Subject: Drying oven with window for our sample labs

Hello,

Our materials labs dry and age samples in hot moving air. We need a floor-standing forced-air drying oven with a window in its door, about 600 a year.

Each oven takes two levels of trays, 500 x 400 mm, with 25 kg on each level. The levels must be adjustable in steps of 70 mm or finer. We need at least 240 litres, 40 to 180 °C, and 180 °C within 45 minutes from cold when empty. The clear view should be at least 250 mm square. Samples give off water vapour, never solvents. Fresh air must be adjustable from 1.5 m³/h or less to 8 m³/h or more, and moist air must leave at the back into our 38 mm bore hose. No fibres or rust may reach the samples.

The floor plot, door shut and hose not counted, is 1050 mm wide, 1150 mm deep and 1700 mm high. Two people move the oven for floor cleaning, so keep it under 250 kg empty, and it must stay put while being loaded. The door should open at least 100 degrees and close with one hand at under 100 N.

People work beside it. Outer panels must stay below 55 °C in a 25 °C room, and no 12 mm finger may reach the fan, heaters or live parts. A single fault in the temperature control must not overheat the samples.

Supply is a five-pin IEC 60309 socket, 400 V, 16 A, with neutral. Our sockets are not all wired in the same phase order.

Your sheet-metal shop would build it. Please plan without press tools for large panels, and remember that the deburring tumbler takes nothing longer than 300 mm.

Regards,
Laboratory Equipment Purchasing

---

**What sets the size and the loads**

The trays set the chamber: 600 wide, 900 high and 500 deep, or 270 litres. I design each shelf for 30 kg and the oven for 200 °C, which leaves margin over the 25 kg and 180 °C asked. Three cases govern: a full shelf pulled out, a hot liner inside a cold shell, and a failed heater relay.

**1. The air duct goes behind the chamber**

The fan and heaters need a duct 250 deep. Beside the chamber it would make the body 1050 wide before hinges and latch, which fills the plot. Behind it, the body is 800 wide and 955 deep.

Air enters the duct through the lower grille, rises over the heaters and returns under the roof. The grille slots are 8 wide, so fingers stay out.

**2. Controls and motor go on top**

A control head 325 wide beside the cabinet would give 1125 mm, over the plot. On top it gives a height of 1520.

The fan motor stands there too, on a 60 high stool, with a 190 long shaft down through the insulation. Its bearings stay out of the heat. On the rear wall, stool and motor would add 250 mm and bring the depth to 1205.

The wheel is 180 in diameter and runs at 1350 rpm. I estimate 520 m³/h, to be measured.

**3. One heater per phase**

Liner, fittings and warm wool hold an estimated 40 kJ/K, so 160 K takes 6.4 MJ. Three 1000 W elements, less about 450 W mean loss, need 42 minutes, which is no real margin. Three of 1500 W need about 26. Joined in star, each draws 6.5 A.

**4. The hot liner is held only at its mouth**

The liner is seal-welded 304, 1.0 thick with a 1.2 floor, so wool fibres can't pass its seams and vapour doesn't rust it. Bolted rigidly to the shell, it would buckle or tear its fixings. Its farthest fixing is 985 mm from the fixed point at the middle of the floor's front edge, and 985 x 17e-6 x 180 K = 3.0 mm.

One close slot therefore locates the throat frame. The other 13 slots allow 3.5 mm plus 1.2 mm of clearance, and mica strips separate hot frame from painted shell. The floor slides on three fibre-board bearers.

Wool fills the walls, 98 mm thick at the sides and 89 at the back. At the sides, 0.05 x 150 / 0.098 = 77 W/m², which warms a panel by about 8 K.

**5. Shelves that pull out without tipping**

Folded uprights have hook slots every 60 mm. The runners' hooks point forward, so neither a lift nor a pull on the shelf frees them.

A shelf slides 200 mm to its stops. An even load's middle is then at y = 75, still 15 mm behind the front uprights. A 400 deep tray at the shelf's front edge has its middle at y = 50, 10 mm ahead of them, so the rear hooks must hold the runners down, which is to be tested. Lifted over the stops, it comes out.

Each 10 mm cross-bar takes about a third of an even 300 N load: 100 x 548 / 8 / 98 mm³ = 70 MPa.

**6. Fresh air that doesn't chill the samples**

Room air let straight into the chamber would cool the nearest tray. Instead, closed ducts in the side wool carry it from two vents to the suction side, beside the heaters. A 7 mm hole on the right gives a steady purge. On the left, a brass disc turns over a 25 mm port. I estimate 0.9 to 9.9 m³/h in all.

A 38 mm pipe welded into the liner takes the hose.

**7. A door that seals and shows the load**

The door is a painted steel skin with a stainless inner plate. Only narrow lugs of that plate reach the skin, over mica.

The gap at the throat is 7 mm and the silicone bulb is 9.5 high, so the shut door squeezes it by 26%. The latch draws the last 5 mm. With an estimated 450 N at the latch and about 47 mm of hand travel, 450 x 5 / 47 = 48 N before friction.

Three 5 mm toughened panes stand 19 mm apart. The view through them is 286 square. With plain panes, air films and gaps would pass about 155 / (0.06 + 0.08 + 0.10 + 0.10) = 456 W/m², which warms the outer pane by 46 K, to about 70 °C. So each pane has a hard heat-reflecting oxide coating on one face, turned toward a gap. It stops about three quarters of the radiation, which carries most of a gap's heat. That leaves an estimated 155 / (0.06 + 0.20 + 0.23 + 0.10) = 263 W/m² and 26 K, or about 51 °C, at some cost in brightness.

**8. Faults and phase order**

A limiter with its own thermocouple opens a safety contactor, so a shorted heater relay can't run on. A tripped fan motor also stops the heat. A phase relay blocks the start on a socket of the wrong order, until the plug's phase inverter is turned.

**Making 600 a year**

- Shell, head and door skin: mostly DC01, laser-cut, bent and powder-coated. Skins are 1.2, the deck 1.5 and the base pan 2. This needs no panel tools, but it asks for flanges that a press brake can reach.
- Liner and ducts: 304, laser-cut, bent, welded and passivated.
- Duct plate and head rear: turret-punched, for their repeated slots and louvres.
- Fan vanes: 24 a wheel, 14,400 a year, which justifies a small press tool.
- Inlet bell: spun, as its throat is curved.
- Vent plates, 178 across, go through the tumbler. Blanks over 300 long need their edges brushed by hand.
- Bought: castors, hinges, latch, motor, heaters, glass, wool, screen and switchgear.

**Putting it together**

1. Weld and coat the shell, then fit the castors.
2. Lay in floor wool, bearers, side wool and deck wool.
3. Carry the welded liner in from the front, set it down and screw its throat. Push roof wool and side blankets in from behind.
4. Fit heaters, rear wool, rear cover and vents.
5. Fit wheel, motor, inlet bell, duct plate and probes, then the shelves.
6. Fit gasket and door, and adjust hinges and keeper.
7. Build and wire the head. Its right wall and lid go on last, so the breaker's terminals stay open until then.
8. Test earth, rotation, phase relay and limiter.

**Check against the brief**

- Volume, 240 litres: met, 270, or about 255 with the shut door's plug taken off.
- Trays, 500 x 400: met, 552 clear between the runners' lips and 450 deep.
- Level steps, at most 70: met, 60.
- 25 kg a level: to be tested. The front uprights stand 45 mm ahead of the bearers' ends, so the liner floor's front edge is the weak spot, and its stress has to be worked out first. A small heavy load can also bend single 4 mm shelf rods, so we must still ask you how your samples spread their weight.
- 40 to 180 °C, and 180 °C within 45 minutes: to be tested, the heating time estimated at 26.
- View, 250 square: met, at least 285 square between the reveal's screw heads.
- Fresh air: to be tested. Hose: met, 38.
- Rust: met, as all steel in the chamber's air is stainless. Fibres: to be tested, as the grommets in liner and intake ducts must seal as well as the welds.
- Plot, 1050 x 1150 x 1700: met. Width is 930 with the brake pedals swivelled outward, depth about 1050 with the cord's bend, height 1520.
- Mass: estimated at 190 to 220 kg, to be weighed. At 280 kg loaded, two diagonal castors would carry 140 each, rated 150. That is too close for an estimate: each castor's load must be worked out from the weighed mass and its centre, and stronger ones fitted if it passes 150.
- Staying put while loaded: to be tested, on the front pair's brakes.
- Door angle, at least 100 degrees: met, 120 degrees. Closing force: to be tested.
- 55 °C panels: to be tested at the door surround, where metal lies closest to the hot throat and the heat flow through the mica is still to be worked out, and at the window's outer pane, which has no wool behind it. That pane is estimated at 51 °C, only 4 K below the limit, so the test must show whether a fourth pane is needed too.
- Fingers: met. The grille slots are 8 wide, as are those between outlet pipe and fan, and the head's air openings are 6 or less. The side vents' slots are up to 19 wide, but lead only into the intake ducts, which turn and run 337 mm before they open beside the heaters.
- Control fault and phase order: covered by the circuit, to be tested on each oven.
- Supply, 16 A: met, with a five-pin IEC 60309 plug and 6.5 + 0.6 + 0.4 = 7.5 A on the busiest phase.
- Overheating when the airflow fails: missed, as nothing measures the flow.
- Press tools: met, none for large panels. Hand brushing of long blanks: not costed.

I accept two more trade-offs. Fully open, the door reaches over 500 mm past the left wall, so that side needs room. The liner beside the intake ducts may run about 10 K cool with the damper open. No sensor watches the airflow itself, so a wheel slipping on its shaft isn't detected directly, and the heaters could run on in still air and set samples alight. A pressure switch across the fan must join the safety contactor's chain. Its two taps have to be worked out, as they pass through the wool, must follow the liner's growth and mustn't fill with condensate. So has its setting: air at 180 °C has only 298 / 453 = 0.66 of its density at 25 °C, and the fan's pressure falls with it, so the setting must be tested in cold air and in thin, hot air.

The model that follows has no pressure switch yet. It must be built in, and both the switch and the coated panes tested, before we release the oven to you.

design.py (build123d, millimetres) builds the pieces and their assembly, and ends with product, the parts list, where each made piece names the folder of its shop programs. Its other words: bodies: what moves as one, the first standing still; joins: how the copies of a body hold; joints: a tree, each at 0 in the pose drawn; stops: copies that meet at the end of a range; followers: pushed along until they touch; springs: their two ends; order: each copy with the way it comes from, and how far; show: about six seconds of the product at work; carries: the load of its use; yearly: how many are made in a year; spec: the ratings, loads, sizes and flows of such a product; drives: what moves each axis; tools: tool points with their payload; harnesses: wires and cables with their ends, holds and runs, cut to length. Part 1 of 6:

FILE: design.py
"""Forced-air drying oven with window: chamber 600 x 900 x 500, 200 C, 4.5 kW.

The impeller draws the chamber's air through the lower grille of the duct plate, up over three heaters and through the
inlet bell, and blows it out of the upper grille. The same suction draws room air in by both side vents, which so stay
cool: a steady purge of 1 m3/h at the right, and 0 to 9 through the damper at the left. Closed ducts in the wool lead it
past the working space, to the heaters. As much moist air leaves by the pipe at the back.

The liner is held to the shell at its throat only. At 200 C it grows from the middle of its floor's front edge by 3 mm a
metre: it slides on its bearers and on the throat's standoffs, and grommets, wide holes in the rear cover and the gaps
round the impeller leave it that room. The door's lining likewise floats on its skin, with mica between them.

The shelves' load goes by runners, hooks and uprights into the liner's walls, down to its floor, and through the bearers
and the base's channels to the castors.

The impeller moves some 520 m3/h. The controller board runs a programme of 30 ramps and soaks, and pulses the heaters
through solid state relays; empty, the chamber reaches 200 C in under half an hour.
"""
import math

from build123d import *


RIGHT, LEFT, BACK, FRONT, UP, DOWN = (1, 0, 0), (-1, 0, 0), (0, 1, 0), (0, -1, 0), (0, 0, 1), (0, 0, -1)
ABOVE, BELOW = (Align.CENTER, Align.CENTER, Align.MIN), (Align.CENTER, Align.CENTER, Align.MAX)
SIDES = (1, -1)

# ---- Ratings
RANGE_C, SHELF_KG, BLOWER_RPM, COOLER_RPM = (35, 200), 30, 1350, 2300

# ---- Main sizes; y = 0 is the cabinet's front face. A grid is (pitch in x, pitch in y, count in x, count in y) on its face.
WIDTH, DEPTH = 800, 850
BASE_Z, DECK_Z, TOP_Z = 100, 1195, 1520
FRONT_Y, CORNER_R = -105, 15  # face and upright corners of door and head
HALF, MID_Z, CABINET_H = WIDTH / 2, (BASE_Z + DECK_Z) / 2, DECK_Z - BASE_Z
SKIN, PLATE, INOX = 1.2, 1.5, 1.0  # painted skins, pans and brackets, stainless linings
LIP, LIP_SCREW = 25, 14  # return flanges, and their screws from the edge
CORNER_GAP, RELIEF, BLANK_R = 0.2, 2, 2  # between the flanges of a pan, beside a flange, corners of flat blanks
CAST_R = 1  # edges and roots of investment castings
PILOT = 3.2  # for 4.2 tapping screws
PIN_PRESS, PIN_PLAY = 0.04, 0.05  # turned pins in reamed bores
CLEAR = {3: 3.4, 4: 4.5, 5: 5.5, 6: 6.6, 8: 9}  # ISO 273, medium
COUNTERBORE = {5: 9.5, 6: 11}  # for ISO 4762 heads
CLINCH = {4: (5.4, 7.9, 2), 5: (6.4, 8.7, 2), 6: (8.7, 11, 4)}  # hole, body, height
WASHER = {6: (12, 6.4, 1.6), 8: (16, 8.4, 1.6)}  # ISO 7089: outside, bore, thickness
WIDE_WASHER, PENNY_WASHER = (12, 4.3, 1), (16, 4.3, 1.2)  # ISO 7093 M4; M4 over wide holes
LOCK_WASHER, WASHER_SLIT = {5: (9.2, 5.1, 1.2), 6: (11.8, 6.1, 1.6), 8: (14.8, 8.1, 2)}, 0.6  # DIN 127 B, pressed flat
TOOTH_WASHER, WASHER_TEETH = {4: (8, 4.3, 0.5), 5: (10, 5.3, 0.6)}, 8  # DIN 6797 A, pressed flat

# ---- Base and shell
JAMB, PAN_RIM, BASE_T = 50, 30, 2  # painted front border, rim of base pan and deck, the pan's sheet
PAN_W, PAN_D, SHELL_Y = WIDTH - 2 * SKIN, DEPTH - 3 * SKIN, (DEPTH - SKIN) / 2
EDGE_PITCH = WIDTH - 2 * LIP_SCREW  # between the screw rows in the return flanges
COVER_W, COVER_H = WIDTH - 4, CABINET_H - 2
COVER_GRIDS = (EDGE_PITCH, 320, 2, 4), (280, CABINET_H - 2 * LIP_SCREW, 2, 2)
COVER_HOLE, COVER_PILOT = 5.5, 3.3  # the pilots are drilled through one jig in the welded shell
CHANNEL_W, CHANNEL_H, CHANNEL_T, CHANNEL_COPE = 90, 40, 2, 6  # base frame
CHANNEL_L, LONG_CHANNEL_W, LONG_CHANNEL_H = PAN_W - 2 * BASE_T, 60, 30
BEARERS, BEARER_PITCH, BEARER_W = 3, 285, 50  # under the liner's two walls and the middle of its floor
BEARER_END_PLAY, BEARER_SIDE_PLAY = 3, 1  # behind a bearer, which stops on the front cross channel; each side, to the wool
PAD_L, PAD_W, PAD_T = 84, 80, 8  # tapped for the castors
STIFFENER_W, STIFFENER_H, STIFFENER_L, STIFFENER_X = 50, 25, 836, 110  # under the deck
RIB_L, RIB_W, RIB_H, RIB_PITCH = 660, 40, 15, 440  # keep the wide panels from drumming
BACKING_W, BACKING_H, BACKING_T = 70, 140, 6  # tapped plates behind hinges, latch and keeper
WALL_BACKING_Y, DOOR_BACKING_Y = 38, -51
STILE_W, STILE_LEG, STILE_COPE, GUSSET_W = 30, 20, 7, 23  # brace the hinges' backings in wall and door
STILE_FROM, STILE_TO = BASE_Z + BASE_T + CHANNEL_T + PAD_T, DECK_Z - PLATE

# ---- Castors
CASTOR_X, CASTOR_INSET = 350, 60
CASTOR_TURNS = (38, -15, -64, -90)  # front right, front left, rear right, rear left
CASTOR_PLATE, CASTOR_HOLES, CASTOR_HOLE = (77, 67, 3), (61.5, 51.5), 8.2
WHEEL_D, WHEEL_W, WHEEL_CROWN = 70, 30, 4.5
FORK_W, FORK_T, FORK_CROWN, FORK_BOSS, PEDAL_T = 44, 3, 51, (11.5, 9.5, 1.5), 2.5
BRAKED_TRAIL, PLAIN_TRAIL = 41, 30
PEDAL_PIVOT, SPRING_RIVET, PEDAL_SWING = (29, 41), (6, 41), 15  # from the axle
SHOE_ANGLE, SHOE_R, TREAD_END, TREAD_R = 48, 2, 73, 12  # where the brake meets the wheel; the pedal's tip
AXLE_D, AXLE_HEAD, PEDAL_PIN, CASTOR_PLAY = 8, (13, 6), 5, 0.2
LONG_CHANNEL_L = DEPTH - 2 * CASTOR_INSET - CHANNEL_W
BEARER_L = LONG_CHANNEL_L - BEARER_END_PLAY

# ---- Liner and gasket
ROOM_W, ROOM_H, ROOM_D = 600, 900, 500
LINER_D, COVE_R, COVE_LEG = 750, 3, 30  # with the duct; the seams lie clear of the corners
FLOOR_Z, ROOF_Z, LINER_X = MID_Z - ROOM_H / 2, MID_Z + ROOM_H / 2, ROOM_W / 2 + INOX
THROAT_B, BREAK_W, BREAK_T = 70, 20, 2  # throat frame and its mica strips
LINER_L, LINER_Y, FLOOR_T = LINER_D + BREAK_T, (LINER_D - BREAK_T) / 2, 1.2
THROAT_Y, THROAT_SPAN = -BREAK_T - INOX, 2 * THROAT_B - BREAK_W
THROAT_GRIDS = (ROOM_W + THROAT_SPAN, 300, 2, 4), (220, ROOM_H + THROAT_SPAN, 3, 2)
THROAT_SLOT, THROAT_TRAVEL = 9.5, 3.5  # 1.2 round a standoff for the weldments' scatter; the growth at 220 C
THROAT_PLAY = 0.8  # under the washers; powder coat and the mica's adhesive take half of it
THROAT_POST_L = SKIN + BREAK_T + INOX + THROAT_PLAY
GROWTH = 2.5  # how far a hot sheet can slide along a close slot, each way
GASKET_FROM, GASKET_W, GASKET_T, GASKET_SET = 6, 38, 2.5, 2  # standoffs set the squeeze of its tail
CLINCH_POST_D, CLINCH_POST_PLAY, CLINCH_POST_HOLE = 7.1, 0.3, 8  # M4 self-clinching standoffs in shell, throat and door skin
BULB_W, BULB_H, BULB_R, BULB_T, RETAINER_W = 14, 9.5, 4, 1.2, 22  # 55 Shore A, which loads the latch with 450 N
RETAINER_SPAN = 2 * (GASKET_FROM + GASKET_W) - RETAINER_W
RETAINER_GRIDS = (ROOM_W + RETAINER_SPAN, 225, 2, 5), (280, ROOM_H + RETAINER_SPAN, 3, 2)

# ---- Insulation
WOOL_X, WOOL_FRONT, WOOL_BACK, WOOL_TOP = 391, 10, 840, 1184
ROOF_WOOL_T = 60  # lower layer of the roof, which passes under the deck's rim
BLANKET_T = 45  # inner layer of each side, which is pushed in beside the liner
WALL_WOOL_T = HALF - SKIN - LINER_X - BLANKET_T
WOOL_REBATE, WOOL_PLAY, WOOL_HOLE = 75, 6, 8  # for the backing plates; round ribs and welds; for screws' tips

# ---- Air duct
DUCT_PLATE_W, DUCT_PLATE_H, DUCT_ANGLE, DUCT_SCREW_X = 572, 896, (35, 20), 276
DUCT_GRIDS = (2 * DUCT_SCREW_X, 480, 2, 2), (2 * DUCT_SCREW_X, 840, 2, 2)
DUCT_HOLE = 8  # 2 round each screw, for the places of the nuts in the welded liner
DUCT_RIB_L, DUCT_RIB_PITCH = 520, 260
FAN_DECK_Z, FAN_DECK_LIP, FAN_DECK_GRID = 980, 24, (200, 0, 2, 1)
AIR_SLOT, AIR_PITCH, AIR_SLOTS = (40, 8), (15, 46), 33
AIR_GRILLES = ((1040, 2), (285, 3))  # supply and return: height, rows

# ---- Shelves
UPRIGHT_YS, UPRIGHT_Z = (60, 440), 605
UPRIGHT_W, UPRIGHT_H, UPRIGHT_FOOT, UPRIGHT_L = 32, 12, 14, 700
HOOK_SLOT, HOOK_PITCH, HOOK_SLOTS = (13, 15), 60, 11
SLOT_HUMP = (7, 3.5)  # on a slot's lower edge; the hook drops in before it
HOOK_H, HOOK_SHEET, HOOK_AT = 11, 1.2, 5  # a runner's hook; its back stands so far before the slot's middle
HOOK_LAP, HOOK_BACK, HOOK_TIP = 11, 1.2, 6  # its straights
RUNNER_H, RUNNER_W, RUNNER_L, RUNNER_DROP = 43, 25, 420, 32  # drop: from the slot to the runner's underside
GUIDE_H, GUIDE_W, GUIDE_L = 20, 12, 340  # the runner's lip over the shelf
SHELF_SLOTS, SHELF_PULL = (-3, 4), 200  # counted from the middle slot; the travel to the stops
SHELF_W, SHELF_D, SHELF_ROD = 568, 450, 10  # for 30 kg at 200 C
SHELF_BEND, SHELF_GAP, SHELF_BARS, BAR_PITCH = 20, 0.4, 2, 130
SHELF_WIRE, SHELF_WIRES, SHELF_PITCH = 4, 17, 31
PEG_X, PEG_L, PEG_DROP, STOP_TAB = 253, 14, 4.5, (20, 18)  # pegs that hang below a shelf, and the runners' tabs for them
RUNNER_Y, SHELF_Y, PEG_Y = sum(UPRIGHT_YS) / 2, ROOM_D - SHELF_D / 2, BAR_PITCH / 2 - SHELF_ROD
STOP_AT = RUNNER_Y - (SHELF_Y + PEG_Y - SHELF_ROD / 2 - SHELF_PULL)  # from a runner's middle

# ---- Vents
VENT_Y, VENT_D, VENT_SLOTS = 243, 178, 8
VENT_SCREW_R, VENT_SCREW_COUNT = 82, 4
DROP_TIP, DROP_HEAD = (12, 1), (60.5, 9.5)  # teardrop ends: distance from the centre, radius
CUP_BORE, CUP_H, CUP_T, CUP_RADII, VENT_HOLE = 148, 16, 0.8, (5, 1.6), 153  # behind each vent; floor and flange radius
PORT_AT, PORT_D, PURGE_D = 32, 25, 7  # metering holes in the floors of the left and the right cup, behind their middles
INTAKE_W, INTAKE_D, INTAKE_WOOL_T = 70, 15, 25  # from each vent to the suction side; the wool between it and the liner
INTAKE_TUBE, INTAKE_WALL, INTAKE_HOLE, INTAKE_ENTRY = 38, 1.2, 50, 6  # its tubes, its grommet's hole, the vent tube's reach
INTAKE_X, INTAKE_Y = LINER_X + INTAKE_WOOL_T + INOX + INTAKE_D, VENT_Y + PORT_AT
SPIGOT_Y, SPIGOT_L = 612, INTAKE_WOOL_T + 2 * INOX  # where the air enters the liner, beside the heaters
INTAKE_L, VENT_TUBE_L = SPIGOT_Y - INTAKE_Y + INTAKE_W, HALF - CUP_H - INTAKE_X + INTAKE_ENTRY
EXHAUST_X, EXHAUST_Z, EXHAUST_D, EXHAUST_WALL, EXHAUST_L = -220, 1040, 38, 1.2, 140
EXHAUST_HOLE, BLEED_SLOTS = 50, 5  # in the rear cover; finger-safe slots in the scroll's left wing, which feed the pipe
DAMPER_D, DAMPER_BUSH_D, DAMPER_BORE, SHIM_D, SHIM_T = 100, 8, 6.2, 18, 0.3
DAMPER_SWING, NOTCH_ARC, NOTCH_TIP = 90, 58, 1.5  # open to shut; its opening tapers over so many degrees, to that radius
NEEDLE_L, NEEDLE_HUB, NEEDLE_TIP, NEEDLE_OPEN = 70, 7, 1, 90 + 180 / VENT_SLOTS  # its pointer: length, radii, angle when open
SCALE_R, SCALE_TICK, SCALE_TICKS = 74.5, (5, 0.3, 0.3), 10
STOP_PIN_D, STOP_PIN_L, STOP_PIN_R = 3, 6, 55
STOP_PIN_LEAD = math.degrees(math.acos((NEEDLE_HUB - NEEDLE_TIP) / NEEDLE_L) - math.acos((NEEDLE_HUB + STOP_PIN_D / 2) / STOP_PIN_R))
KNOB_D, KNOB_H, STEM_WASHER = 20, 14, WASHER[6]
SPRING_D, SPRING_WIRE, SPRING_COILS, SPRING_FREE = 9, 0.9, 5, 19  # presses the damper on the cup's floor with 10 N
SPRING_L = CUP_H - PLATE - SHIM_T
STEM_D, STEM_L, STEM_FLAT, STEM_THREAD = 6, 31, 2.4, 11

# ---- Heaters and probes
HEATER_COUNT, HEATER_Z, HEATER_PITCH = 3, 640, 80
HEATER_TUBE, HEATER_LEGS, HEATER_HOLE = 8.5, 40, 14.5
HEATER_THREAD, HEATER_GLAND_L, HEATER_SEAL = 14, 15, (18, 14.2, 1.5)  # M14 x 1.5, with a DIN 7603 ring
HEATER_HALF, HEATER_TURN, HEATER_BEND = 250, 50, 22  # outer and inner turns from the middle, their radius
HEATER_FIRST, HEATER_PASS = 40, 50  # from the liner's back, from pass to pass
HEATER_TAIL, BEAD_D, BEAD_L = 110, 7.5, 7  # the cold ends pass through wool and rear cover
TERMINAL_NUT, TERMINAL_L, TAIL_HOLE = (4, 7, 3.2), 8, 16  # their M4 studs, and their holes in the cover
TERMINAL_AT = HEATER_TAIL + BEAD_L + TERMINAL_NUT[2]  # where the lugs lie
STAR_LINK_W, EARTH_POST_D, EARTH_POST_Z = 12, 8, 800
COMB_X, COMB_H, COMB_REACH, COMB_ROOT = 170, 210, 205, 32  # carry the elements, which slide in them
HOOD, HOOD_T, HOOD_Z, HOOD_FOOT, HOOD_GRID = (90, 750, 45), 1, 885, 20, (112, 230, 2, 4)  # over the terminals and their loom
HOOD_SLOT, HOOD_SLOT_PITCH, HOOD_SLOTS, HOOD_VENT_Z = (50, 3), 8, 3, 1180
PROBE_XS, PROBE_Y = (-150, -182), 517  # control and limit, in the supply air behind the duct plate
PROBE_D, PROBE_L, PROBE_HEAD = 6, 200, 45
BOSS_D, BOSS_H, BOSS_SPIGOT = 24, 16, 18
G_QUARTER, G_QUARTER_PITCH = 13.157, 1.337  # ISO 228 G1/4
SLEEVE_HOLE, PROBE_HOLE, GROMMET_GRIP = 40, 20, 0.9  # for membrane grommets

# ---- Blower
FAN_Y, FAN_D, FAN_EYE, FAN_GAP = 612, 180, 144, 8  # the gap closes to 5 at 200 C
BLADES, BLADE_H, BLADE_ROOT = 24, 80, 73
BLADE_LEAD, BLADE_R, BLADE_ARC, BLADE_TIP = 6.5, 8, 80, 2
BLADE_TAB, TAB_AT, TAB_PLAY, TAB_LEAD = 4, 3, 0.2, 0.8  # width, middle from the inlet edge, play, lead-in
FAN_RING_Z = FAN_DECK_Z + FAN_GAP
FAN_DISC_Z = FAN_RING_Z + PLATE + BLADE_H
BELL_BORE, BELL_R, BELL_D, BELL_LIP = 124, 15, 212, 2  # leads the air into the impeller's eye
BELL_SCREW_R, BELL_SCREW_COUNT = 98, 4
HUB_D, HUB_H, HUB_SPIGOT, SPIGOT_H, SET_SCREW_D = 32, 20, 24, 3, 6
SHAFT_D, SHAFT_FLAT, SHAFT_L = 14, 6, 190
SCROLL_R, SCROLL_OFFSET, SCROLL_START, SCROLL_ARC = 118, (10, 9), 40, 165
SCROLL_WINGS, CUT_OFF = (250, 170), (6, (-98, 5))  # right and left wing; the cut-off's straight and bend
STOOL_W, STOOL_H, STOOL_L, STOOL_T = 170, 60, 160, 3
STOOL_FOOT, STOOL_GRID = 40, (2 * STIFFENER_X, 110, 2, 2)
MOTOR_FLANGE, MOTOR_FLANGE_T, MOTOR_PCD, MOTOR_SPIGOT = 140, 9, 115, 95  # IEC 63 B5
MOTOR_D, MOTOR_L, MOTOR_Z, MOTOR_BOLT_ANGLES = 122, 190, DECK_Z + STOOL_H, (45, 135, 225, 315)
MOTOR_FIN_Z, MOTOR_FINS, COWL_SLOTS = 32, (55, 24), (32, 12)  # fins and slots: radius, count
TUBE_D, TUBE_WALL, TUBE_PROUD, TUBE_ENTRY = 25, 1.5, 25, 3  # shaft sleeve
TUBE_FLANGE_D, TUBE_SCREW_R = 64, 23
SHAFT_SEAL_BORE, SHAFT_SEAL_T = 14.2, 1.7
SKIRT_D, SKIRT_H, SKIRT_GAP, CAP_Z = 48, 12, 1.5, DECK_Z + TUBE_PROUD + 2  # labyrinth cap

# ---- Door and window
DOOR_H, DOOR_BACK_Y = 1090, -13.5
DOOR_Z, DOOR_PLATE_Y = BASE_Z + DOOR_H / 2, DOOR_BACK_Y + BREAK_T
DOOR_LUG_W, DOOR_LUG_L, DOOR_LUG_PITCH, DOOR_LUGS = 20, 34, 110, (7, 10)  # of the door plate; counts across and up
DOOR_GRIDS = (EDGE_PITCH, 3 * DOOR_LUG_PITCH, 2, 4), (2 * DOOR_LUG_PITCH, DOOR_H - 2 * LIP_SCREW, 3, 2)
DOOR_PLATE_W, DOOR_PLATE_H, DOOR_BREAK_W = WIDTH - 6, DOOR_H - 6, 40  # over the lugs; its mica strips
DOOR_POST_L = SKIN + BREAK_T + PLATE + CLINCH_POST_PLAY
DOOR_RIB_PITCH, DOOR_WOOL_T = 700, 80
PLUG_W, PLUG_H, PLUG_Y, PLUG_LAND = 580, 880, 30, 3  # enters the throat; its land on the door plate
WINDOW, WINDOW_FRAME, FRAME_R, FRAME_T, SIGHT = 292, 374, 6, 2, 286
REVEAL_D, REVEAL_SCREW_Y, REVEAL_SCREW_PITCH = 74, -76, 200
BRACKET_L, BRACKET_LEG = 260, 40  # take the reveal's screws
PANE_COUNT, PANE, PANE_T, SPACER = 3, 316, 5, 15
PANE_SEAL_T, PANE_SEAL_SET, PANE_CLAMP, PANE_CLAMP_T = 3, 2, 350, 2  # the posts set the squeeze, at 110 N each
BREATHER_D, BREATHER_PITCH = 3, 200  # through the spacers
POST_D, POST_THREAD, POST_DRILLED, POST_SLEEVE_D = 8, 9, 12, 14
POST_GRIDS = (331, 115, 2, 3), (115, 331, 3, 2)
PANE_PITCH = PANE_T + SPACER + 2 * PANE_SEAL_SET
PACK_T, PACK_Y = PANE_COUNT * PANE_PITCH - SPACER, PLUG_Y - INOX
SWITCH_X, SWITCH_Z, SWITCH_HOLE, SWITCH_L, SWITCH_TRAVEL = 3 * DOOR_LUG_PITCH, 1180, 13, 36, 4  # a lug presses it
SWITCH_D, SWITCH_PITCH, SWITCH_HEAD, SWITCH_BACKING = 12, 1, (14, 6), (30, 24)
SWITCH_THREAD, SWITCH_TAIL_D = 25, 10.5  # the tail passes the tapped hole
GROMMET_Y, GROMMET_HOLE = 68, 16  # the switch's leads pass the deck here

# ---- Hinges
HINGE_PITCH, HINGE_H, HINGE_T, DOOR_SWING = 830, 80, 14, 120
KNUCKLE_H, KNUCKLE_R, HINGE_PIN, HINGE_PIN_SEAT, THRUST_T = 44, 6.5, 8, 12, 1
HINGE_X, HINGE_Y = -HALF - HINGE_T + KNUCKLE_R, 16
DOOR_LEAF_L, FIXED_LEAF_L, LEAF_R = 72, 34, 4  # from the pin
FIXED_SCREW_Y, FIXED_GRID, SEAL_ADJUST = 23, (0, 28, 1, 3), 2  # slots in fixed leaves and keeper set the gasket's squeeze
LEAF_SCREW_Y, LEAF_GRID = -51, (22, 56, 2, 2)
HINGE_HEEL = KNUCKLE_R * math.tan(math.radians(DOOR_SWING / 2))  # the leaves meet here at full swing

# ---- Latch; outlines are (y, z) from the lever's pivot
PIVOT_Y, PIVOT_Z, LEVER_SWING = -22, 660, 45
LATCH_T, LEVER_T, LATCH_SLOT = 20, 13, 14
LATCH_CHEEK = (LATCH_T - LATCH_SLOT) / 2
LATCH_SEAT = 12  # metal under the screws' heads
PIVOT_D, PIVOT_L, PIVOT_LAND, PIVOT_HOLE, PIVOT_SINK = 8, 13.4, 7, 4.2, 9  # between the lands of the slot
ROLLER_AT, ROLLER_D, ROLLER_L, ROLLER_PIN = 30, 10, 14.4, 6
KEEPER_CHEEK, HOOK_W, HOOK_FROM = 2.5, 9, 18  # the hook has 3 to each side, for the widths of the welded door and shell
HOOK_T, HEEL_R, HEEL_ANGLE = 7, 5, -26
HOOK_R = ROLLER_AT + ROLLER_D / 2 + HOOK_T
DWELL_FROM, DWELL_TO, RAMP_TO, RAMP_DRAW = -13, 5, 22, 5  # the hook's face, in degrees about the pivot, and its pull
CASE_OUTLINE = [(16, -123), (16, 10), (-2, 10), (-24, -8), (-28, -64), (-14, -123)]
KEEPER_Y, KEEPER_Z = (24, 60), (-45, 33)
CASE_HOLES, KEEPER_HOLES = [(0, -104), (0, -116)], [(50, 16), (50, -28)]
LEVER_REST = [(-18, -88), (-14, -73)]  # the shut lever lies on the case here
LEVER_OUTLINE = [(-25, -115), (-44, -146), (-46, -90), (-26, -54), (-26, -28), (-24, -8), (-2, 10), (8, 10), (13, -8)]
GRIP_OUTLINE = [(-26, -89), (-27, -116), (-35, -133), (-42, -206), (-39, -214), (-40, -225), (-52, -225), (-45, -89)]
GRIP_T, GRIP_R, NECK_PLAN = 9, 3, [(20, LEVER_T), (-95, LEVER_T), (-130, 2)]  # the neck: z, thickness
LOCK_Z, LOCK_D, LOCK_FACE = -38, 10, -27
LOCK_L, LEVER_BACK, SLOT_BACK = 17, -1, 1
LOCK_PIN, LOCK_PIN_AT = 2, (LOCK_FACE + 9, LOCK_Z - LOCK_D / 2)  # lies half in the barrel
DETENT_AT, DETENT_BALL, DETENT_SEAT, DETENT_DEPTH = (12, -15), 5, 3.6, 11.5  # holds the lever with 0.5 N m, twice its weight
DETENT_SPRING, DETENT_WIRE = 4.8, 0.8  # 25 N
DETENT_Z = LATCH_CHEEK + math.sqrt(DETENT_BALL ** 2 - DETENT_SEAT ** 2) / 2  # of the seated ball's middle
DETENT_SPRING_Z = DETENT_Z + math.sqrt(DETENT_BALL ** 2 - (DETENT_SPRING - 2 * DETENT_WIRE) ** 2) / 2
DETENT_FLOOR = (LATCH_T - LEVER_T) / 2 + DETENT_DEPTH
CORE_D, CORE_L, CORE_SQUARE = 7, LOCK_L + 0.3, 3.5
TONGUE, TONGUE_T, TONGUE_SLOT, TONGUE_SLOT_UP = (12, 6), 3, (15, 4), 3
KEY_BLADE, KEY_BLADE_AT, KEY_BOW, KEY_BOW_AT, KEY_T = (4.6, 18), -5, 17, 11, 1.6
KEY_CUT_AT, KEY_CUT_PITCH, KEY_CUTS = (2.6, -7), 3.5, 3
KEY_EYE, RING_R, RING_SAG, KEY_HANG = 15, 8, 1.75, -122

# ---- Control head
HEAD_H, HEAD_Z, SEAM_Y = TOP_Z - DECK_Z, (TOP_Z + DECK_Z) / 2, 15
HEAD_SIDE_L = DEPTH - SKIN - SEAM_Y
HEAD_FOOT, HEAD_GRID = 30, (WIDTH - 36, 380, 2, 3)
BROW_GRID, HEAD_REAR_GRID = (EDGE_PITCH, 220, 2, 2), (EDGE_PITCH, 120, 2, 3)
LEDGE_Z, LEDGE_W, LEDGE_LIP, LEDGE_L = TOP_Z - 3.5, 48, 20, 798
LID_FROM, LID_TO, LID_LIP, LID_GRID = SEAM_Y + 1, DEPTH - LIP - 1, 15, (724, 350, 2, 3)
RECESS_W, RECESS_H, RECESS_D, FASCIA_Z = 502, 224, 10, 1357
FASCIA_W, FASCIA_H, FASCIA_T, FASCIA_GRID = 496, 218, 2, (241, 206, 3, 2)
FASCIA_Y = FRONT_Y + RECESS_D - FASCIA_T
FASCIA_LAP = 16  # on the well's floor
SCREEN_BEZEL, BEZEL_T, SCREEN_VIEW, SCREEN_SEAT = (200, 148), 5, (154, 86), 2.5
SCREEN_CUT, CLIP_X, CLIP_SCREW_UP, CLIP_SCREW_L = (192, 138), 60, 5.5, 25
CLIP_W, CLIP_SLOT_AT, CLIP_UNDERCUT = 10, 10, 3
INSTRUMENT_X, LIMITER_UP, BUTTON_UP, USB_UP = 171, 14, -23.5, 34.5
LIMITER, LIMITER_CUT, LIMITER_PROUD, DIAL_SWING = 48, 45, 8, 270  # IEC 61554
TICK_R, TICKS, LAMP_AT, DIAL_SET = 19.8, 16, (18.5, 17.5), 113
DIAL_SEAT, DIAL_T, DIAL_H, POINTER_R = LIMITER_PROUD - 0.5, 2, 7, 13
BUTTON_HOLE, BUTTON_D, BUTTON_TRAVEL, BUTTON_FLOOR = 22.3, 22, 4, 1.2  # IEC 60947-5-1
USB_MOUTH, USB_CUT, USB_PITCH, USB_TAB_X = (12.5, 5.1), (15.5, 8), 29, 9.5  # USB type A
POCKET_Y, POCKET_W, POCKET_H, POCKET_D, POCKET_PITCH = 199, 155, 100, 13, 114
BREAKER_W, BREAKER_NOSE, BREAKER_D, BREAKER_PROUD = 90, 45, 73.5, 1.5  # DIN 43880
BREAKER_BRACKET_W, BREAKER_RAIL_L = 40, 143
TOGGLE_XS, TOGGLE_PIVOT, TOGGLE_SWING, TEST_UP = (-33, -15, 3), (-8, 69), 60, 17
GLAND_X, GLAND_Z, GLAND_HOLE = 335, 1240, 20.3
LOUVRE_X, LOUVRE, LOUVRE_PITCH, LOUVRES = 130, (80, 12, 5), (100, 25), (2, 6)
COOLER_X, GUARD_R, GUARD_SLOT, GUARD_PITCH, GUARD_SLOTS = -200, 56, 6, 10, 11

# ---- Switchgear
CHASSIS_X, CHASSIS_Y, CHASSIS_W, CHASSIS_D = -45, 240, 590, 390
CHASSIS_H, CHASSIS_FOOT, CHASSIS_GRID = 20, 22, (414, 470, 2, 2)
CHASSIS_Z = DECK_Z + CHASSIS_H
RAIL_W, RAIL_H, RAIL_BACK, RAIL_T = 35, 7.5, 27, 1  # EN 60715
RAIL_X, RAIL_Y, RAIL_L, RAIL_GRID, RAIL_SEAT = -46, 163, 460, (220, 0, 3, 1), 2
MOUTH_D, MOUTH_AT, MOUTH_SCREW = 8, 0.6, 4  # terminals: depth, share of the shoulder's height, depth of their screws
DEVICES = {  # width along the rail, size across it, height, width of the nose, height of the shoulders, terminals a side
    "Main breaker": (BREAKER_W, 85, BREAKER_D, BREAKER_NOSE, 49.5, 5),
    "Power supply": (40, 90, 105.5, 60, 60, 5),
    "Control breaker": (17.8, 85, 73.5, 45, 49.5, 1),
    "Overload breaker": (45, 89, 83.5, 45, 55, 3),
    "Auxiliary contact": (9, 89, 66, 45, 55, 1),
    "Blower contactor": (45, 58, 78.5, 35, 56.5, 5),
    "Safety contactor": (45, 85, 102.5, 51, 73.5, 5),
    "Fuse holder": (52.5, 81, 64.5, 45, 45, 3),
    "Phase relay": (17.5, 90, 66, 45, 49.5, 3),
    "Rail terminal": (6.2, 47.7, 47.5, 33.4, 37, 1),
    "Four-wire terminal": (12.4, 47.7, 47.5, 33.4, 37, 2),
    "Six-wire terminal": (18.6, 47.7, 47.5, 33.4, 37, 3),
    "Earth terminal": (6.2, 47.7, 47.5, 33.4, 37, 1),
    "End stop": (8, 45, 35, 30, 25, 0),
}
RAIL_ROW = [  # from the left: tag or net, device
    ("", "End stop"), ("+24V", "Rail terminal"), ("DOOR", "Six-wire terminal"), ("LIMIT", "Four-wire terminal"), ("", "End stop"),
    ("G1", "Power supply"), ("F1", "Control breaker"), ("Q2", "Overload breaker"), ("Q2A", "Auxiliary contact"),
    ("K1", "Blower contactor"), ("K2", "Safety contactor"), ("F2", "Fuse holder"), ("", "End stop"),
    ("L1", "Six-wire terminal"), ("L2", "Four-wire terminal"), ("L3", "Four-wire terminal"),
    ("N", "Four-wire terminal"), ("LS", "Six-wire terminal"), *[(net, "Rail terminal") for net in "UVW"], *[("PE", "Earth terminal")] * 3,
    ("K3", "Phase relay"), ("", "End stop"),
]
TRUNK_X, TRUNK_SPAN, TRUNK_GRID = -25, 190, (225, 0, 3, 1)  # the two wire ducts
TRUNK_L, TRUNK_W, TRUNK_H, TRUNK_T, TRUNK_PITCH, TRUNK_SLOT, TRUNK_SILL = 500, 40, 60, 1.5, 12.5, 7, 8
SINK_X, SINK_Y, SINK_W, SINK_L, SINK_H, SINK_T = 105, 372, 170, 110, 45, 6
SINK_WALL, SINK_FOOT, SINK_GRID = 3, 18, (186, 70, 2, 2)
FINS, FIN_PITCH, FIN_T, FIN_H = 14, 11, 2.5, 30
RELAY_PITCH, RELAY_HOLES, RELAY_BASE = 55, 47.6, 3
RELAY, RELAY_TERMINALS, RELAY_TERMINAL_Z, RELAY_POST = (60, 45, 23), (48.6, 25.4), 17.5, 3.5
BOARD_X, BOARD_Y, BOARD, BOARD_GRID, BOARD_HOLE = -170, 372, (160, 100, 1.6), (75, 90, 3, 2), 3.2
STANDOFF_D, STANDOFF_H = 4.2, 10
BOARD_PLUGS = {  # edge, place along it
    "J1": (FRONT, 20), "J2": (FRONT, -20), "J3": (FRONT, 56), "J4": (LEFT, -22), "J5": (RIGHT, 26), "J6": (BACK, -25), "J7": (BACK, 56),
}

# ---- Wiring
FLAT_TAB, EARTH_TAB_H, LUG_T = (6.3, 0.8), 11, 0.8  # DIN 46244 tabs; ring lugs
EARTH_STUD_D, EARTH_STUD_AT = 5, ((358, 340), (300, 200), (358, 680))  # for cord, rail and lid
LID_TAB_AT, FASCIA_TAB_AT = (300, 680), (125, -70)  # earth tabs
TIE_MOUNT, TIE_SEAT, TIE_TUNNEL_Z = (22, 16, 9.5), 2.5, 7
CORD_TIE_YS, RISER_Y = (740, 620, 500, 380), POCKET_Y + POCKET_W / 2 + PLATE  # the cord runs forward, then up to the breaker
RISER_W, RISER_TIE, RISER_SCREW, RISER_PITCH = 44, 85, 16, 27  # two brackets carry the breaker; the cord climbs the rear one
RISER_H = FASCIA_Z + BREAKER_BRACKET_W / 2 - DECK_Z
HEATER_TIE_X, HEATER_TIE_YS, REAR_TIE_XS, REAR_TIE_Y = 305, (380, 540, 700), (200, 60), 790
LOOM_Z, LOOM_HOLE, HOOD_TIE_ZS = 1225, 20, (1120, 920)  # the heaters' loom leaves the head and runs down the rear cover
MOTOR_TIE_X, MOTOR_TIE_YS = 275, (320, 430, 540)
COOLER_TIE_X, COOLER_TIE_YS = -145, (770, 670, 570)
PROBE_TIE_X, PROBE_TIE_YS = -328, (415, 250, 90)
LINK_TIE_X, LINK_TIE_YS, FRONT_TIE_XS, FRONT_TIE_Y = -302, (250, 90), (-220, -145), 31
CORD_D, MOTOR_CABLE_D, LINK_D, PROBE_CABLE_D = 9.5, 6.5, 5, 3
MOTOR_BOX, MOTOR_BOX_AT, MOTOR_GLAND_L = (56, 80, 80), (76, 0, 82), 22
SCREEN_D, LIMITER_D, USB_D, BLOCK_AT, BLOCK_D = 34, 75, 32, 14, 38  # behind the fascia
LIMITER_POLES, BLOCK_POLES = (10, 28), 24  # pitches of their terminals
LINK_AT, HOST_AT = (-50, -45), (60, USB_UP)  # the screen's two sockets
MAINS_PLUG_D, MAINS_PLUG_L, MAINS_PLUG_AT, MAINS_PIN_R, MAINS_PINS = 64, 135, (-200, 905), 13.25, 5  # IEC 60309, 16 A 3P+N+E

# ---- Cooling fan of the head
COOLER_S, COOLER_T, COOLER_FL = 120, 25, 4  # side and depth of the frame, its flanges
COOLER_P, COOLER_HOLE = 105, 4.3  # its four screws
COOLER_BORE, COOLER_HUB, COOLER_BLADES = 115.6, 42, 7
COOLER_ARMS, COOLER_ARM, COOLER_WIRE = 4, 3.4, 1.5  # struts that hold the motor, their depth, the leads


def facing(way, x, y, z):
    """A place whose z points that way; on an upright face its y points up."""
    return Location(Plane((x, y, z), RIGHT if way[2] else (-way[1], way[0], 0), way))


def polar(r, angle):
    return Vector(r, 0).rotate(Axis.Z, angle)


def grid(seat, dx, dy, nx, ny, z=0):
    return [seat * Pos((i - (nx - 1) / 2) * dx, (j - (ny - 1) / 2) * dy, z) for i in range(nx) for j in range(ny)]


def grids(seat, patterns, z=0):
    return [place for pattern in patterns for place in grid(seat, *pattern, z)]


def ring(seat, r, n, start=0, z=0):
    return [seat * Pos(polar(r, start + 360 * k / n)) * Pos(0, 0, z) for k in range(n)]


def behind(places, depth):
    """The places of nuts on the far side of the work."""
    return [p * Pos(0, 0, -depth) * Rot(180, 0, 0) for p in places]


def turned(seat, *angles):
    return [seat * Rot(0, 0, a) for a in angles]


# ---- Places on the base and shell
BASE, DECK = Pos(0, SHELL_Y, BASE_Z), facing(DOWN, 0, SHELL_Y, DECK_Z)
WALL = {s: facing((-s, 0, 0), s * HALF, SHELL_Y, MID_Z) for s in SIDES}
WALL_RIBS = [p for s in SIDES for p in grid(WALL[s], 0, RIB_PITCH, 1, 2, SKIN)]
ATTIC = Pos(0, DEPTH / 2, ROOF_Z + INOX)
WALL_WOOLS = [WALL[s] * Pos(0, 0, SKIN) for s in SIDES]
CASTORS = [Pos(s * CASTOR_X, y, BASE_Z) for y in (CASTOR_INSET, DEPTH - CASTOR_INSET) for s in SIDES]
AXLES = [castor * Rot(0, 0, turn) * Pos(trail, 0, WHEEL_D / 2 - BASE_Z) * Rot(90, 0, 0)
         for castor, turn, trail in zip(CASTORS, CASTOR_TURNS, [BRAKED_TRAIL] * 2 + [PLAIN_TRAIL] * 2)]
CASTOR_BOLTS = behind([p for c in CASTORS for p in grid(c, *CASTOR_HOLES, 2, 2)], CASTOR_PLATE[2])
CROSS_CHANNELS = [Pos(0, y, BASE_Z + BASE_T) for y in (CASTOR_INSET, DEPTH - CASTOR_INSET)]
CELLAR = Pos(0, DEPTH / 2, BASE_Z + BASE_T)
LONG_CHANNELS = grid(CELLAR, BEARER_PITCH, 0, BEARERS, 1)
STILE = facing(BACK, SKIN + STILE_W / 2 - HALF, WALL_BACKING_Y + BACKING_W / 2, (STILE_FROM + STILE_TO) / 2)
STIFFENERS = [DECK * Pos(s * STIFFENER_X, 0, PLATE) for s in SIDES]
SILL, LINTEL = facing(BACK, 0, 0, BASE_Z + JAMB / 2), facing(BACK, 0, 0, DECK_Z - JAMB / 2)
COVER = facing(BACK, 0, DEPTH - SKIN, MID_Z)
COVER_RIBS, COVER_SCREWS = behind(grid(COVER, 0, RIB_PITCH, 1, 2), 0), grids(COVER, COVER_GRIDS, SKIN)
REAR_RAILS = [p * Pos(0, (CABINET_H - LIP) / 2, -SKIN) for p in turned(COVER, 0, 180)]

# ---- Places in the liner
THROAT = facing(FRONT, 0, THROAT_Y, MID_Z)
THROAT_SCREWS, GASKET_SCREWS = grids(THROAT, THROAT_GRIDS, THROAT_PLAY), grids(THROAT, RETAINER_GRIDS, GASKET_SET + INOX)
LINER_FLOOR, LINER_ROOF, LINER_BACK = Pos(0, LINER_Y, FLOOR_Z), facing(DOWN, 0, LINER_Y, ROOF_Z), facing(BACK, 0, LINER_D, MID_Z)
LINER_SIDE = {s: facing((s, 0, 0), s * ROOM_W / 2, LINER_Y, MID_Z) for s in SIDES}
BLANKET = {s: facing((s, 0, 0), s * LINER_X, (LINER_D + INOX - BREAK_T) / 2, MID_Z) for s in SIDES}
DUCT_PLATE = facing(FRONT, 0, ROOM_D, MID_Z)
DUCT_RIBS = behind(grid(DUCT_PLATE, 0, DUCT_RIB_PITCH, 1, 2), INOX)
DUCT_SCREWS = grids(DUCT_PLATE, DUCT_GRIDS) + grid(facing(FRONT, 0, ROOM_D, FAN_DECK_Z - FAN_DECK_LIP / 2), *FAN_DECK_GRID)
FAN_DECK, BELL = facing(DOWN, 0, (ROOM_D + INOX + LINER_D) / 2, FAN_DECK_Z), facing(DOWN, 0, FAN_Y, FAN_DECK_Z - INOX)
BELL_SCREWS = ring(BELL, BELL_SCREW_R, BELL_SCREW_COUNT, 45, INOX)
UPRIGHTS = [facing((-s, 0, 0), s * ROOM_W / 2, y, UPRIGHT_Z) for s in SIDES for y in UPRIGHT_YS]
HOOK_ZS = [UPRIGHT_Z + k * HOOK_PITCH - HOOK_SLOT[1] / 2 for k in SHELF_SLOTS]
RUNNERS = [facing((-s, 0, 0), s * (ROOM_W / 2 - UPRIGHT_H), RUNNER_Y, z) for z in HOOK_ZS for s in SIDES]
CLIPS = [Location(Plane((s * (ROOM_W / 2 - UPRIGHT_H), y, z + HOOK_H / 2), FRONT, (-s, 0, 0)))
         for z in HOOK_ZS for s in SIDES for y in UPRIGHT_YS]
SHELVES = [Pos(0, SHELF_Y, z - RUNNER_DROP + PLATE + SHELF_ROD / 2) for z in HOOK_ZS]
BARS = [p for s in SHELVES for p in grid(s, 0, BAR_PITCH, 1, SHELF_BARS)]
WIRES = [p for s in SHELVES for p in grid(s, SHELF_PITCH, 0, SHELF_WIRES, 1, (SHELF_ROD + SHELF_WIRE) / 2)]
PEGS = [p for s in SHELVES for p in grid(s * Pos(0, PEG_Y), 2 * PEG_X, 0, 2, 1, -SHELF_ROD / 2 - PEG_DROP)]
VENTS = [facing((s, 0, 0), s * (HALF + CUP_T), VENT_Y, MID_Z) for s in SIDES]
VENT, INLET = VENTS
DAMPER, NEEDLE = INLET * Pos(0, 0, -CUP_H), INLET * Pos(0, 0, PLATE + STEM_WASHER[2])
STOP_PINS = [p * Pos(STOP_PIN_R, 0, PLATE) for p in turned(INLET, NEEDLE_OPEN + STOP_PIN_LEAD, NEEDLE_OPEN - DAMPER_SWING - STOP_PIN_LEAD)]
SCALE = PolarLocations(SCALE_R, SCALE_TICKS, NEEDLE_OPEN - DAMPER_SWING, DAMPER_SWING, endpoint=True).locations
PORTS = [facing((-s, 0, 0), s * (HALF - CUP_H), INTAKE_Y, MID_Z) for s in SIDES]
VENT_SCREWS = [p for v in VENTS for p in ring(v, VENT_SCREW_R, VENT_SCREW_COUNT, z=PLATE)]
INTAKE_GROMMETS = [facing((s, 0, 0), s * INTAKE_X, INTAKE_Y, MID_Z) for s in SIDES]
INTAKES = [Location(Plane((s * INTAKE_X, (INTAKE_Y + SPIGOT_Y) / 2, MID_Z), BACK, (-s, 0, 0))) for s in SIDES]
SPIGOTS = [facing((s, 0, 0), s * ROOM_W / 2, SPIGOT_Y, MID_Z) for s in SIDES]
EXHAUST = facing(BACK, EXHAUST_X, LINER_D, EXHAUST_Z)

# ---- Places of heaters, blower and probes
HEATERS = grid(facing(FRONT, 0, LINER_D, HEATER_Z), 0, HEATER_PITCH, 1, HEATER_COUNT)
HEATER_GLANDS = [p for h in HEATERS for p in grid(h, HEATER_LEGS, 0, 2, 1)]
EARTH_POST = facing(BACK, -HEATER_LEGS / 2, LINER_D + INOX, EARTH_POST_Z)
TERMINALS, EARTH_TERMINAL = behind(HEATER_GLANDS, TERMINAL_AT), EARTH_POST * Pos(0, 0, TERMINAL_AT - INOX)
STAR_TERMINALS = TERMINALS[::2]
TERMINAL_LUGS = [p * Pos(0, 0, 2 * LUG_T if p is STAR_TERMINALS[-1] else LUG_T) for p in TERMINALS]  # the neutral's lies on the star link
HOOD_AT = facing(FRONT, 0, DEPTH + HOOD[2], HOOD_Z)
HOOD_SCREWS, LOOM_GROMMET = grid(facing(BACK, 0, DEPTH, HOOD_Z), *HOOD_GRID, HOOD_T), facing(BACK, 0, DEPTH, LOOM_Z)
FAN_AXIS, SLEEVE_L = Pos(0, FAN_Y, DECK_Z), TUBE_PROUD + DECK_Z - ROOF_Z + TUBE_ENTRY
TUBE_SCREWS = ring(FAN_AXIS, TUBE_SCREW_R, 2, z=PLATE)
VANES = [Pos(0, FAN_Y, FAN_RING_Z + PLATE) * p for p in PolarLocations(BLADE_ROOT, BLADES)]
MOTOR = Pos(0, FAN_Y, MOTOR_Z)
MOTOR_NUTS = [p * Pos(MOTOR_PCD / 2, 0, MOTOR_FLANGE_T) * Rot(0, 0, 30) for p in turned(MOTOR, *MOTOR_BOLT_ANGLES)]
STOOL_BOLTS = grid(FAN_AXIS, *STOOL_GRID, STOOL_T)

SET_SCREW_ZS = (FAN_DISC_Z + PLATE + HUB_H / 2, CAP_Z + HUB_H / 2)
SET_SCREWS = [facing(FRONT, 0, FAN_Y - HUB_D / 2, z) for z in SET_SCREW_ZS]
BOSSES = [Pos(x, PROBE_Y, DECK_Z) for x in PROBE_XS]
SLEEVE_GROMMET, PROBE_GROMMETS = facing(DOWN, 0, FAN_Y, ROOF_Z), behind(BOSSES, DECK_Z - ROOF_Z)

# ---- Places on the door
DOOR, DOOR_PLATE = facing(FRONT, 0, FRONT_Y, DOOR_Z), facing(BACK, 0, DOOR_PLATE_Y, DOOR_Z)
DOOR_WOOL = facing(BACK, 0, FRONT_Y + SKIN + DOOR_WOOL_T, DOOR_Z)
PLUG, PACK = facing(FRONT, 0, PLUG_Y, MID_Z), facing(FRONT, 0, PACK_Y, DOOR_Z)
DOOR_CAPS = [p * Pos(0, -DOOR_H / 2) * Rot(-90, 0, 0) for p in turned(DOOR, 0, 180)]
DOOR_RIBS, DOOR_SCREWS = behind(grid(DOOR, 0, DOOR_RIB_PITCH, 1, 2), SKIN), grids(DOOR_PLATE, DOOR_GRIDS, PLATE + CLINCH_POST_PLAY)
REVEAL_SCREWS = [p for s in SIDES for p in grid(facing((-s, 0, 0), s * WINDOW / 2, REVEAL_SCREW_Y, DOOR_Z), 0, REVEAL_SCREW_PITCH, 1, 2)]
PANES = [PACK * Pos(0, 0, PANE_SEAL_SET + k * PANE_PITCH) for k in range(PANE_COUNT)]
PANE_SEALS = [p * Pos(0, 0, z - PANE_SEAL_T / 2) for p in PANES for z in (-PANE_SEAL_SET / 2, PANE_T + PANE_SEAL_SET / 2)]
SPACERS = [q for p in PANES[:-1] for q in turned(p * Pos(0, 0, PANE_T + PANE_SEAL_SET), 0, 90, 180, 270)]
BREATHERS = grid(facing(RIGHT, SIGHT / 2 + SPACER, 0, SPACER / 2), BREATHER_PITCH, 0, 2, 1)  # on a spacer's outer wall
POSTS = grids(PACK, POST_GRIDS)
POST_SCREWS = behind(POSTS, INOX) + [p * Pos(0, 0, PACK_T + PANE_CLAMP_T) for p in POSTS]
HINGES = [Pos(HINGE_X, HINGE_Y, DOOR_Z + s * HINGE_PITCH / 2) for s in SIDES]
FIXED_SCREWS = [p for h in HINGES for p in grid(h * facing(LEFT, 0, FIXED_SCREW_Y, 0), *FIXED_GRID)]
LEAF_SCREWS = [p for h in HINGES for p in grid(h * facing(LEFT, 0, LEAF_SCREW_Y, 0), *LEAF_GRID)]
LATCH = facing(RIGHT, HALF, PIVOT_Y, PIVOT_Z)
CASE_SCREWS, KEEPER_SCREWS = ([LATCH * Pos(*h, LATCH_SEAT) for h in holes] for holes in (CASE_HOLES, KEEPER_HOLES))
LOCK = facing(FRONT, HALF + LATCH_T / 2, PIVOT_Y + LOCK_FACE, PIVOT_Z + LOCK_Z)
KEY_RING = LOCK * Pos(0, -RING_R - RING_SAG, KEY_EYE)
SPARE_KEY = KEY_RING * Pos(0, -RING_R - RING_SAG, 0) * Rot(KEY_HANG, 0, 0) * Pos(0, 0, -KEY_EYE)
WALL_BACKINGS = [facing(RIGHT, SKIN - HALF, WALL_BACKING_Y, h.position.Z) for h in HINGES]
DOOR_BACKINGS = [facing(RIGHT, SKIN - HALF, DOOR_BACKING_Y, h.position.Z) for h in HINGES]
GUSSETS = [Pos(SKIN - HALF, FRONT_Y + SKIN, h.position.Z + (s * (BACKING_H + PLATE) - PLATE) / 2) for h in HINGES for s in SIDES]
KEEPER_BACKING = facing(LEFT, HALF - SKIN, WALL_BACKING_Y, PIVOT_Z)
LATCH_BACKING = facing(LEFT, HALF - SKIN, DOOR_BACKING_Y, PIVOT_Z + CASE_HOLES[-1][1] / 2)
DOOR_SWITCH, GROMMET = facing(FRONT, SWITCH_X, 0, SWITCH_Z), Pos(SWITCH_X, GROMMET_Y, DECK_Z)

# ---- Places on the control head
BROW = facing(FRONT, 0, FRONT_Y, HEAD_Z)
BROW_CAPS = [p * Pos(0, -HEAD_H / 2) * Rot(-90, 0, 0) for p in turned(BROW, 0, 180)]
HEAD_WALL = {s: facing((-s, 0, 0), s * HALF, SEAM_Y + HEAD_SIDE_L / 2, HEAD_Z) for s in SIDES}
HEAD_REAR = facing(FRONT, 0, DEPTH, HEAD_Z)
HEAD_SCREWS = grid(Pos(0, SEAM_Y + HEAD_SIDE_L / 2, DECK_Z), *HEAD_GRID, SKIN)
BROW_SCREWS = grid(facing(BACK, 0, SEAM_Y, HEAD_Z), *BROW_GRID, SKIN)
HEAD_REAR_SCREWS = grid(facing(BACK, 0, DEPTH, HEAD_Z), *HEAD_REAR_GRID)
LID_Y = (LID_FROM + LID_TO) / 2
LID, LID_SCREWS = facing(DOWN, 0, LID_Y, LEDGE_Z + SKIN), grid(Pos(0, LID_Y, LEDGE_Z), *LID_GRID, SKIN)
LEDGES = [p * facing(DOWN, HALF - SKIN - LEDGE_W / 2, 0, 0) for p in turned(Pos(0, LID_Y, LEDGE_Z), 0, 180)]
FASCIA = facing(FRONT, 0, FASCIA_Y, FASCIA_Z)
FASCIA_WELL, FASCIA_SCREWS = FASCIA * Pos(0, 0, -FASCIA_T - SKIN), grid(FASCIA, *FASCIA_GRID)
LIMITER_AT, BUTTON_AT = FASCIA * Pos(-INSTRUMENT_X, LIMITER_UP), FASCIA * Pos(INSTRUMENT_X, BUTTON_UP)
USB_AT = FASCIA * Pos(INSTRUMENT_X, USB_UP)
USB_SCREWS = grid(USB_AT, USB_PITCH, 0, 2, 1)
SCREEN_CLAMPS = [p * Pos(s * CLIP_X, (SCREEN_CUT[1] - 1) / 2, -FASCIA_T) for p in turned(FASCIA, 0, 180) for s in SIDES]
POCKET = facing(RIGHT, HALF - POCKET_D - SKIN, POCKET_Y, FASCIA_Z)
BREAKER = POCKET * Pos(0, 0, SKIN + BREAKER_PROUD - BREAKER_D)
BREAKER_RAIL = BREAKER * Pos(0, 0, -RAIL_SEAT)
POCKET_SCREWS = grid(POCKET, POCKET_PITCH, 0, 2, 1, SKIN)
BREAKER_RAIL_SCREWS = behind(grid(BREAKER_RAIL, POCKET_PITCH, 0, 2, 1), PLATE)
COOLER, GLAND = facing(FRONT, COOLER_X, DEPTH - SKIN, HEAD_Z), facing(BACK, GLAND_X, DEPTH, GLAND_Z)
COOLER_SCREWS = behind(grid(COOLER, COOLER_P, COOLER_P, 2, 2), SKIN)

# ---- Places of switchgear and wiring
CHASSIS, RAIL = Pos(CHASSIS_X, CHASSIS_Y, DECK_Z) * Rot(0, 0, 90), Pos(RAIL_X, RAIL_Y, CHASSIS_Z)
CHASSIS_SCREWS, RAIL_SCREWS = grid(CHASSIS, *CHASSIS_GRID, PLATE), grid(RAIL, *RAIL_GRID, RAIL_T)
RAIL_WIDTHS = [DEVICES[piece][0] for _, piece in RAIL_ROW]
RAIL_SEATS = [RAIL * Pos((sum(RAIL_WIDTHS[:k]) - sum(RAIL_WIDTHS[k + 1:])) / 2, 0, RAIL_SEAT) for k in range(len(RAIL_ROW))]
ON_RAIL = {piece: [seat for seat, (_, p) in zip(RAIL_SEATS, RAIL_ROW) if p == piece] for piece in DEVICES}
TRUNKS = grid(Pos(TRUNK_X, RAIL_Y, CHASSIS_Z), 0, TRUNK_SPAN, 1, 2)
TRUNK_SCREWS = [p for t in TRUNKS for p in grid(t, *TRUNK_GRID, TRUNK_T)]
SINK = Pos(SINK_X, SINK_Y, CHASSIS_Z)
SINK_SCREWS = grid(SINK, *SINK_GRID, SINK_WALL)
RELAYS = [p * Rot(0, 0, -90) for p in grid(SINK, RELAY_PITCH, 0, HEATER_COUNT, 1, SINK_H)]
RELAY_SCREWS = [p for r in RELAYS for p in grid(r, RELAY_HOLES, 0, 2, 1, RELAY_BASE)]
BOARD_AT = Pos(BOARD_X, BOARD_Y, CHASSIS_Z - PLATE + STANDOFF_H)
STANDOFFS = grid(BOARD_AT, *BOARD_GRID, -STANDOFF_H)
EARTH_STUDS = [Pos(x, y, DECK_Z) for x, y in EARTH_STUD_AT]
EARTH_LUGS = [stud * Pos(0, 0, LUG_T) for stud in EARTH_STUDS]
LID_TAB = facing(DOWN, *LID_TAB_AT, LEDGE_Z)
FASCIA_TAB = FASCIA * facing(DOWN, *FASCIA_TAB_AT, -FASCIA_T)
SCREEN_BACK, LIMITER_BACK = FASCIA * Pos(0, 0, -SCREEN_D), LIMITER_AT * Pos(0, 0, -LIMITER_D)
BLOCK_BACK = BUTTON_AT * Pos(0, 0, -BLOCK_AT - BLOCK_D)
MAINS_PLUG = facing(LEFT, *MAINS_PLUG_AT, MAINS_PLUG_D / 2)
RISERS = [p * Pos(POCKET_Y - RISER_Y, 0) for p in turned(Pos(GLAND_X, POCKET_Y, DECK_Z), -90, 90)]
RISER_SCREWS = [p for r in RISERS for p in grid(r * Pos(RISER_SCREW, 0), 0, RISER_PITCH, 1, 2, PLATE)]
CARRIER_SCREWS = [p for r in RISERS for p in grid(r * facing(LEFT, 0, 0, FASCIA_Z - DECK_Z), RISER_PITCH, 0, 2, 1)]
